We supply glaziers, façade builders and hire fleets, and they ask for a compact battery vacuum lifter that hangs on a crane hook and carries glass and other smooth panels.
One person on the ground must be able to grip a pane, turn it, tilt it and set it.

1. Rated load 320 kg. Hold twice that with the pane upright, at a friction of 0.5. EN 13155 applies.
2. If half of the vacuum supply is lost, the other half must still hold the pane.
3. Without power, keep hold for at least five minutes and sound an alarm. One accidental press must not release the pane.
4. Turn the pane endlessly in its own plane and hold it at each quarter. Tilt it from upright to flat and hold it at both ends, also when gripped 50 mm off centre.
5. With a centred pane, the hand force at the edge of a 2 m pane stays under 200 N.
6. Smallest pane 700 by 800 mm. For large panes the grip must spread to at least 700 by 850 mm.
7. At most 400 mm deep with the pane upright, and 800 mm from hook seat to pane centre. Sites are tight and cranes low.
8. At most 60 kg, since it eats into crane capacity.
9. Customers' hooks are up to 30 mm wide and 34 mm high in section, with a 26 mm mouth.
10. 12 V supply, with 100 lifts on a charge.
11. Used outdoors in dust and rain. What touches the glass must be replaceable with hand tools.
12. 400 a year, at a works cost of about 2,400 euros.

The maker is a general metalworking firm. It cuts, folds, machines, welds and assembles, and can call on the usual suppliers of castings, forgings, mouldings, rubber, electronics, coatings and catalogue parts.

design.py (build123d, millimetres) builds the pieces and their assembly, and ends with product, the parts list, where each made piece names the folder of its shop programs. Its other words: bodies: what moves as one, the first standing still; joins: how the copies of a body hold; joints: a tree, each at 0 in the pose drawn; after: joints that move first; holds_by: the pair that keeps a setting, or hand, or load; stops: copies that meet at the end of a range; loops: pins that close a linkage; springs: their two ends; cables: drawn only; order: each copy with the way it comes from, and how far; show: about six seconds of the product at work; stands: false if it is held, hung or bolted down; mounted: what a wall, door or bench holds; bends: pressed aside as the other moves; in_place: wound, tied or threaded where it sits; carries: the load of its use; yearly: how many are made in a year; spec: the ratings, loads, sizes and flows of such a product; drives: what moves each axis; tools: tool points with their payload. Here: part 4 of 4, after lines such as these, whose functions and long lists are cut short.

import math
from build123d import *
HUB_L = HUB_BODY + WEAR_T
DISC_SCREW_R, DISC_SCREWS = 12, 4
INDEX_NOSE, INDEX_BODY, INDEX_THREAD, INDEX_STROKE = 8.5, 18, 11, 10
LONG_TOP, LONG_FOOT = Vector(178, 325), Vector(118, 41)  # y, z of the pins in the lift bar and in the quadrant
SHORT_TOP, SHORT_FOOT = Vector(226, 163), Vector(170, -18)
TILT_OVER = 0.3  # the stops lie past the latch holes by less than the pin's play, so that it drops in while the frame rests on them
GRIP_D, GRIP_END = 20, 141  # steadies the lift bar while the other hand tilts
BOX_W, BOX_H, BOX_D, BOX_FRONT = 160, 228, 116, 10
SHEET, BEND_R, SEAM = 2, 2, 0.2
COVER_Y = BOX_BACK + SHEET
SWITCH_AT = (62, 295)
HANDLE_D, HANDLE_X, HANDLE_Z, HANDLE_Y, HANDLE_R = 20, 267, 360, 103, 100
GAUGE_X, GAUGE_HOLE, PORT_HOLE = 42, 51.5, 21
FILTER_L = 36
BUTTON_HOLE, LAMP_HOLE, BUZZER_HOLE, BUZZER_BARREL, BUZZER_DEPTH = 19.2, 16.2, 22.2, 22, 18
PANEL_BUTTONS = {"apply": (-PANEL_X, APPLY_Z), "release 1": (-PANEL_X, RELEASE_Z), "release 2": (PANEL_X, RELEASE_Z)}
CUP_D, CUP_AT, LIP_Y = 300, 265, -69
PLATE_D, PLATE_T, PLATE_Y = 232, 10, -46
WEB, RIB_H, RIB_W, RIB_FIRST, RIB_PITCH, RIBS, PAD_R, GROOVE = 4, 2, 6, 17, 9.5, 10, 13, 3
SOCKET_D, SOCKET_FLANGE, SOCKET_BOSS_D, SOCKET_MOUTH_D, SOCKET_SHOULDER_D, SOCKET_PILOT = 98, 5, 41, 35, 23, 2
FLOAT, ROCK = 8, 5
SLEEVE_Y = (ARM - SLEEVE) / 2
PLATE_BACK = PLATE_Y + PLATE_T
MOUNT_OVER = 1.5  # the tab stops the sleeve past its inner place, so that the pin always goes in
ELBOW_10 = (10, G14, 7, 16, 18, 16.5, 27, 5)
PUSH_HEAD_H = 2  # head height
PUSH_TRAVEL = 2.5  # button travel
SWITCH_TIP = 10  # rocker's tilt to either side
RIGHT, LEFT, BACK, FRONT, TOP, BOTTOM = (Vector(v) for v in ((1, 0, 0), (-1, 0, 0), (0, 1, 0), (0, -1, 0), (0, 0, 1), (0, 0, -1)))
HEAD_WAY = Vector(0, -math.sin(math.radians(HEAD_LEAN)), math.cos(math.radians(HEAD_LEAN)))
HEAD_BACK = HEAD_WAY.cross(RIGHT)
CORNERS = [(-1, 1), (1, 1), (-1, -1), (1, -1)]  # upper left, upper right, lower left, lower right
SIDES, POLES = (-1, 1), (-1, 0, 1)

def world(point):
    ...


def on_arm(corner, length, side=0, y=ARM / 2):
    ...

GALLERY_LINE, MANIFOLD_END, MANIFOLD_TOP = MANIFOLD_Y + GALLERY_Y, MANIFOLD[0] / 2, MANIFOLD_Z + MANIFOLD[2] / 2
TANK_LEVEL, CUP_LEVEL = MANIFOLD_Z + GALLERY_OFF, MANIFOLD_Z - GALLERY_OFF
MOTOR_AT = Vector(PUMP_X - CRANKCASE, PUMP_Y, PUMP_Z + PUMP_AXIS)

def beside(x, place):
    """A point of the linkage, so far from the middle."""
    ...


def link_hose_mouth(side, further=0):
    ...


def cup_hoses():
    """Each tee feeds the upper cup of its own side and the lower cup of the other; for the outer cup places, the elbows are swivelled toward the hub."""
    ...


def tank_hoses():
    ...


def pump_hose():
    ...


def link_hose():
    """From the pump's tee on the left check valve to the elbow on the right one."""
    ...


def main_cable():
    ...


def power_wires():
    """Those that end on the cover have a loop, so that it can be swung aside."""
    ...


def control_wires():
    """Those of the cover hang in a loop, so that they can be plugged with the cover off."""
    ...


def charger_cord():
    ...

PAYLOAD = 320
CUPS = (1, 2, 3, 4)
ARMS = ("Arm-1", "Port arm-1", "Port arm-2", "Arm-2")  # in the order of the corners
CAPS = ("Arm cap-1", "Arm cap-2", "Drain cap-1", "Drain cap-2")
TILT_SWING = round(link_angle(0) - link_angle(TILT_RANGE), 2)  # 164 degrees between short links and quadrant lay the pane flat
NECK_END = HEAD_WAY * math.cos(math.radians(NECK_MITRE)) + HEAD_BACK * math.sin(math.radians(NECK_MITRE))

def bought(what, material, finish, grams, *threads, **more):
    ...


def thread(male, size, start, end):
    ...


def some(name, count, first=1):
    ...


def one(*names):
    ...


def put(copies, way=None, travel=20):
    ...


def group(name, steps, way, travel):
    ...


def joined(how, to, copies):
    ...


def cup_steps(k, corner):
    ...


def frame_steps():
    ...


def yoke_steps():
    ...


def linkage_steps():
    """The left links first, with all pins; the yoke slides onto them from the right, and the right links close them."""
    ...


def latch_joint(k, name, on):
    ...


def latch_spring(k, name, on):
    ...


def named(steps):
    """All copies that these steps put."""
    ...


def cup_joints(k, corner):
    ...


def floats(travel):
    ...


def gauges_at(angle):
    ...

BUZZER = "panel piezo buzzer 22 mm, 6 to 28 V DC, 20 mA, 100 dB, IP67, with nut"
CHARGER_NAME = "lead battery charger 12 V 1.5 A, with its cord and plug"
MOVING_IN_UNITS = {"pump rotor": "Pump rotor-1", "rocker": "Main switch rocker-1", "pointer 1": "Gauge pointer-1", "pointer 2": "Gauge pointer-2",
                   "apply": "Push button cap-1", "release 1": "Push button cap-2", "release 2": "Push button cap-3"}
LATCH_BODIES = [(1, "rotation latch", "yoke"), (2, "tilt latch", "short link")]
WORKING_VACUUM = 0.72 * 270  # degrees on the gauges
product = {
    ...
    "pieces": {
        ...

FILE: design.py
        "Buzzer": bought(BUZZER, "PA6", "black plastic", 11, thread(True, (BUZZER_BARREL, 1), 0, -BUZZER_DEPTH)),
        "Buzzer nut": bought(BUZZER, "PA6", "black plastic", 1, thread(False, (BUZZER_BARREL, 1), -SHEET, -SHEET - 3)),
        "Charger": bought(CHARGER_NAME, "ABS", "black plastic", 300),
        "Charger plug": bought(CHARGER_NAME, "PVC", "#ddd8c8 plastic", 35),
        "Cable tie": bought("releasable nylon strap tie, 4.8 wide, 370 long", "PA6", "white plastic", 2.2, flexible=True),
    },
    "bodies": {
        "lift bar": one("Lift bar"),
        "short link": [*some("Short link", 2), *some("Tilt pin", 3), *some("Link bolt, thread lock", 5), "Bar grip-1", "Index guide-2", "Index spring-2"],
        "long link": [*some("Long link", 2), *some("Long pin", 2), *some("Link bolt, thread lock", 4, 6)],
        "yoke": [c for c in named(yoke_steps()) if c != "Index pin-1"] + one("End disc", "Wiper ring") + some("End disc screw, thread lock", DISC_SCREWS),
        **{name: [f"{piece}-{k}" for piece in ("Index pin", "Ball knob", "Ball knob insert")] for k, name, _ in LATCH_BODIES},
        "frame": [c for c in named(frame_steps()) if c not in MOVING_IN_UNITS.values()],
        **{body: [copy] for body, copy in MOVING_IN_UNITS.items()},
        **{f"mount {k}": [f"{name}-{k}" for name in ("Mount sleeve", "Cup stud", "Cup spring", "Cup retainer", "Cup washer", "Retainer screw, thread lock")] for k in CUPS},
        **{f"hitch {part} {k}": [f"Hitch {part}-{k}"] for k in CUPS for part in ("pin", "clip")},
        **{f"bearing {k}": [f"Bearing inner ring-{k}"] for k in CUPS},
        **{f"cup {k}": [f"{name}-{k}" for name in ("Cup socket", "Bearing outer ring", "Backplate", "Suction cup", "Port filter", "Cup elbow")] + some("Socket screw, thread lock", 4, 4 * k - 3) for k in CUPS},
    },
    "joins": [  # MAG welds, those of the stainless cup studs with 309L wire; those of the arms are airtight, and the tanks are rust-proofed with wax through their drains
        *joined("weld", "Lift bar-1", one("Bar lug", "Long boss", "Neck", "Head plate")),
        *joined("weld", "Bar lug-1", "Pivot boss-1"),
        *joined("weld", "Short link-1", "Index guide-2"),
        *joined("weld", "Neck-1", one("Neck cap", "Head plate")),
        *joined("weld", "Yoke plate-1", one("Spindle", "Index guide", "Quadrant")),
        *joined("weld", "Quadrant-1", ["Pivot boss-2", "Long boss-2"]),
        *joined("weld", "Hub-1", ARMS),
        *[j for k in CUPS for j in joined("weld", ARMS[k - 1], [CAPS[k - 1], f"Housing tab-{k}", f"Lead clip stud-{k}", *some("Pin tube", 2, 2 * k - 1)])],
        *[[f"Port boss-{k}", to, "weld"] for k, to in enumerate([*some("Port arm", 2), *some("Drain cap", 2)], 1)],
        *joined("weld", "Power housing-1", [*ARMS[:2], *some("Housing tab", 2), *some("Handle pad", 2), *some("Battery bar", 2)]),
        *joined("weld", "Control housing-1", [*ARMS[2:], *some("Housing tab", 2, 3), *some("Handle pad", 2, 3), *some("Cross clip stud", 2)]),
        *[[f"Handle pad-{k}", f"Handle-{1 + SIDES.index(side)}", "weld"] for k, (side, _) in zip(CUPS, CORNERS)],
        *[j for k, to in enumerate(("Pivot boss-1", "Long boss-1", "Pivot boss-2", "Long boss-2")) for j in joined("press", to, some("Tilt bush", 2, 2 * k + 1))],
        *joined("press", "Hub-1", some("Hub bush", 2)),
        *joined("press", "Power housing-1", some("Cover nut", 4)),
        *joined("press", "Control housing-1", [*some("Cover nut", 4, 5), *some("Board standoff", 6)]),
        *joined("press", "Pump shelf-1", [*some("Shelf nut", 2), *some("Strip standoff", 2)]),
        *joined("press", "Charge socket-1", "Charge socket cap-1"),
        *joined("snap", "Power housing-1", one("Main switch", "Grommet")),  # a grommet is squeezed through its hole and springs out behind it
        *joined("snap", "Control housing-1", "Grommet-2"),
        *joined("snap", "Pump shelf-1", "Grommet-3"),
        *joined("glue", "Pump shelf-1", "Top pad-1"),
        *joined("glue", "Power housing-1", some("Side pad", 2)),
        *joined("glue", "Power cover-1", one("Back pad", "Cover gasket")),
        *joined("glue", "Control cover-1", ["Cover gasket-2", *some("Gauge seal", 2)]),
        *joined("tie", "Battery-1", "Battery strap-1"),
        *[[f"Ball knob insert-{k}", f"Ball knob-{k}", "press"] for k in (1, 2)],  # the knob comes with its ball moulded over the insert by its own maker
        *joined("glue", "Lamp-1", "Lamp lens-1"),  # the lamp comes with its lens sealed in by its own maker
        *[j for k in CUPS for j in ([f"Cup stud-{k}", f"Mount sleeve-{k}", "weld"], [f"Bearing outer ring-{k}", f"Cup socket-{k}", "press"],
                                    [f"Suction cup-{k}", f"Backplate-{k}", "glue"], [f"Port filter-{k}", f"Suction cup-{k}", "press"])],
        ["Cable tie-1", "Charger-1", "tie"],
        ["Cable tie-1", "Head plate-1", "tie"],
    ],
    "joints": [
        {"name": "short link", "type": "hinge", "on": "lift bar", "moves": "short link", "at": world(beside(0, SHORT_TOP)), "axis": RIGHT},
        {"name": "long link", "type": "hinge", "on": "lift bar", "moves": "long link", "at": world(beside(0, LONG_TOP)), "axis": RIGHT},
        {"name": "tilt", "type": "hinge", "on": "short link", "moves": "yoke", "at": world(beside(0, SHORT_FOOT)), "axis": RIGHT, "range": [-TILT_OVER, TILT_SWING + TILT_OVER],
         "after": {"tilt latch": INDEX_STROKE}, "holds_by": ["Index pin-2", "Quadrant-1"]},
        *[latch_joint(*latch) for latch in LATCH_BODIES],
        {"name": "rotation", "type": "hinge", "on": "yoke", "moves": "frame", "at": world((0, HUB_L / 2, 0)), "axis": BACK, "after": {"rotation latch": INDEX_STROKE},
         "holds_by": ["Index pin-1", "Wear plate-1"]},
        {"name": "pump", "type": "hinge", "on": "frame", "moves": "pump rotor", "at": world(MOTOR_AT), "axis": RIGHT},
        {"name": "main switch", "type": "hinge", "on": "frame", "moves": "rocker", "at": world((BOX_W / 2, *SWITCH_AT)), "axis": FRONT, "range": [0, 2 * SWITCH_TIP]},
        *[{"name": name, "type": "slide", "on": "frame", "moves": name, "at": world((x, COVER_Y + PUSH_HEAD_H, z)), "axis": FRONT, "range": [0, PUSH_TRAVEL]} for name, (x, z) in PANEL_BUTTONS.items()],
        *[{"name": f"gauge {k}", "type": "hinge", "on": "frame", "moves": f"pointer {k}", "at": world((side * GAUGE_X, COVER_Y, CUP_LEVEL)), "axis": BACK, "range": [0, 270], "holds_by": "load"} for k, side in zip((1, 2), SIDES)],
        *[joint for k, corner in zip(CUPS, CORNERS) for joint in cup_joints(k, corner)],
    ],
    "loops": [{"between": ["long link", "yoke"], "at": world(beside(0, LONG_FOOT)), "axis": RIGHT}],
    "stops": [
        *[{"joint": "tilt", "at": end, "between": ["Tilt pin-3", "Quadrant-1"]} for end in (-TILT_OVER, TILT_SWING + TILT_OVER)],
        *[{"joint": name, "at": end, "between": [f"{piece}-{k}", f"Index guide-{k}"]} for k, name, _ in LATCH_BODIES for end, piece in ((0, "Ball knob"), (INDEX_STROKE, "Index pin"))],
        *[stop for k in CUPS for stop in ({"joint": f"arm setting {k}", "at": -MOUNT_OVER, "between": [f"Mount sleeve-{k}", f"Housing tab-{k}"]},
                                          {"joint": f"cup float {k}", "at": 0, "between": [f"Bearing inner ring-{k}", f"Cup retainer-{k}"]},
                                          {"joint": f"cup float {k}", "at": FLOAT, "between": [f"Cup socket-{k}", f"Mount sleeve-{k}"]})],
    ],
    "bends": [[f"Hitch clip-{k}", f"Hitch pin-{k}"] for k in CUPS],
    "springs": [
        *[latch_spring(*latch) for latch in LATCH_BODIES],
        *[{"copy": f"Cup spring-{k}", "from": [f"cup {k}", world(on_arm(c, CUP_AT, 0, PLATE_BACK + SOCKET_FLANGE))], "to": [f"mount {k}", world(on_arm(c, CUP_AT, 0, SLEEVE_Y))]} for k, c in zip(CUPS, CORNERS)],
    ],

    # Vacuum: pump, two check valves, two tanks (left arms, right arms), two latching valves; on the cups' side of each valve a sensor, a gauge, a filter and a diagonal pair of cups.
    # 12 V rail: battery 7 Ah, 7 A breaker, 10 A main switch, terminal strip, two cores of the 4 x 1.25 mm2 (AWG 16) main cable, gripped in two glands, to J1 of the board; 5 A in use.
    # Pump, 4 A: Q1, by the other two cores of the main cable and the terminal strip. It starts with 12 A for some hundredths of a second; stalled, it trips the breaker, and the alarm sounds.
    # Fused 12 V rail: 2 A resetting fuse F1 on the board, 0.9 A, for valves and lamp (Q3, by J7). The battery meter hangs on the terminal strip, the charge socket behind the breaker.
    # Valves, 0.4 A each while a button is held, by J2 and J3: the apply button (J4) feeds their grip windings, the two release buttons in series (J5, J6) their release windings.
    # No transistor can vent the cups, and without power the valves stay as they are: gripping or released.
    # Alarm rail, 40 mA: the fused rail, or else a 9 V standby cell in a holder on the board, which stays switched in from apply to release; buzzer (Q4, by J8) and regulator.
    # 5 V rail: 20 mA, for the controller and the vacuum sensors (J9, J10). The pump stops at -72 kPa and starts at -65; short of -60, or without the 12 V, the lamp goes out and the buzzer sounds.
    # Sockets: supply and pump JST VH 4-pin, valves XH 3-pin, buttons XH 2-pin, sensors PH 3-pin, lamp and buzzer PH 2-pin.
    "cables": [*cup_hoses(), *tank_hoses(), pump_hose(), link_hose(), main_cable(), *power_wires(), *control_wires(), charger_cord()],
    "order": [
        put("Lift bar-1"), *group("lug", [put("Bar lug-1"), put("Pivot boss-1", RIGHT, 25)], BOTTOM, 70), put("Long boss-1", RIGHT, 70),
        put("Neck-1", HEAD_WAY), put("Neck cap-1", NECK_END), put("Head plate-1", -HEAD_BACK),
        *linkage_steps(),
        *group("frame", frame_steps(), FRONT, 140),
        *group("hub cap", [put("End disc-1"), put("Wiper ring-1", FRONT, 10)], FRONT, 20), put(some("End disc screw, thread lock", DISC_SCREWS), FRONT, 25),
        *[step for k, corner in zip(CUPS, CORNERS) for step in cup_steps(k, corner)],
        put(one("Charger", "Charger plug"), FRONT, 50), {"put": ["Cable tie-1"], "in_place": "tied"},
    ],
    "show": [
        {"move": {**floats(FLOAT / 2), "main switch": 2 * SWITCH_TIP, "apply": PUSH_TRAVEL}, "seconds": 0.4},
        {"move": {**gauges_at(WORKING_VACUUM), "apply": 0, "pump": 1440, "rotation latch": INDEX_STROKE}, "seconds": 0.5},
        {"move": {**floats(0), "rotation": 90}, "seconds": 1.4},
        {"move": {"rotation latch": 0, "tilt latch": INDEX_STROKE}, "seconds": 0.3},
        {"move": {"tilt": TILT_SWING}, "seconds": 1.4},
        {"move": {"tilt latch": 0, "release 1": PUSH_TRAVEL, "release 2": PUSH_TRAVEL}, "seconds": 0.3},
        {"move": {**gauges_at(0), "release 1": 0, "release 2": 0, "tilt latch": INDEX_STROKE, "rotation latch": INDEX_STROKE}, "seconds": 0.4},
        {"move": {"tilt": 0, "rotation": 0}, "seconds": 1.4},
        {"move": {"tilt latch": 0, "rotation latch": 0, "main switch": 0}, "seconds": 0.3},
    ],
    # Tilt and rotation are worked by hand; the only motor is that of the pump, 35 W at 3000 rpm.
    "drives": [{"joint": "pump", "by": one("Pump motor", "Pump rotor"), "rated": 0.11, "peak": 0.35, "speed": 18000}],
    "stands": False,
    "mounted": ["Head plate-1"],  # it hangs on the crane's hook, where it can swing
    "tools": [{"on": f"Suction cup-{k}", "at": world(on_arm(c, CUP_AT, 0, PLATE_Y - WEB - RIB_H)), "payload_kg": PAYLOAD / 4} for k, c in zip(CUPS, CORNERS)],
    "carries": [{"on": some("Suction cup", 4), "newtons": round(PAYLOAD * 9.81)}],
    "spec": {"grams": 52000,
             "volts": 12, "watts": 60,
             # The two moments come from the pane, through cups and arms, and not through the handle
             "loads": [{"joint": "tilt", "newton_metres": 200},  # on the latch with the pane flat: 45 of the centred load through the linkage, and the pane 50 off centre
                       {"joint": "rotation", "newton_metres": 160},  # the pane 50 off centre
                       {"on": "Handle-1", "newtons": 400, "way": BACK, "at": world((-HANDLE_X, HANDLE_Y, 0))},
                       {"on": "Bar grip-1", "newtons": 300, "way": BACK, "at": world(beside(45 - GRIP_END, SHORT_TOP))}],
             # The 0.8 bar lie below the air's pressure
             "flows": [{"of": "air", "bar": 0.8, "in": world((side * (MANIFOLD_END + FILTER_L + ELBOW_10[5] + ELBOW_10[6] - 2), GALLERY_LINE, CUP_LEVEL)),
                        "out": world(link_hose_mouth(side, -2)), "bore": 3} for side in SIDES]},
}
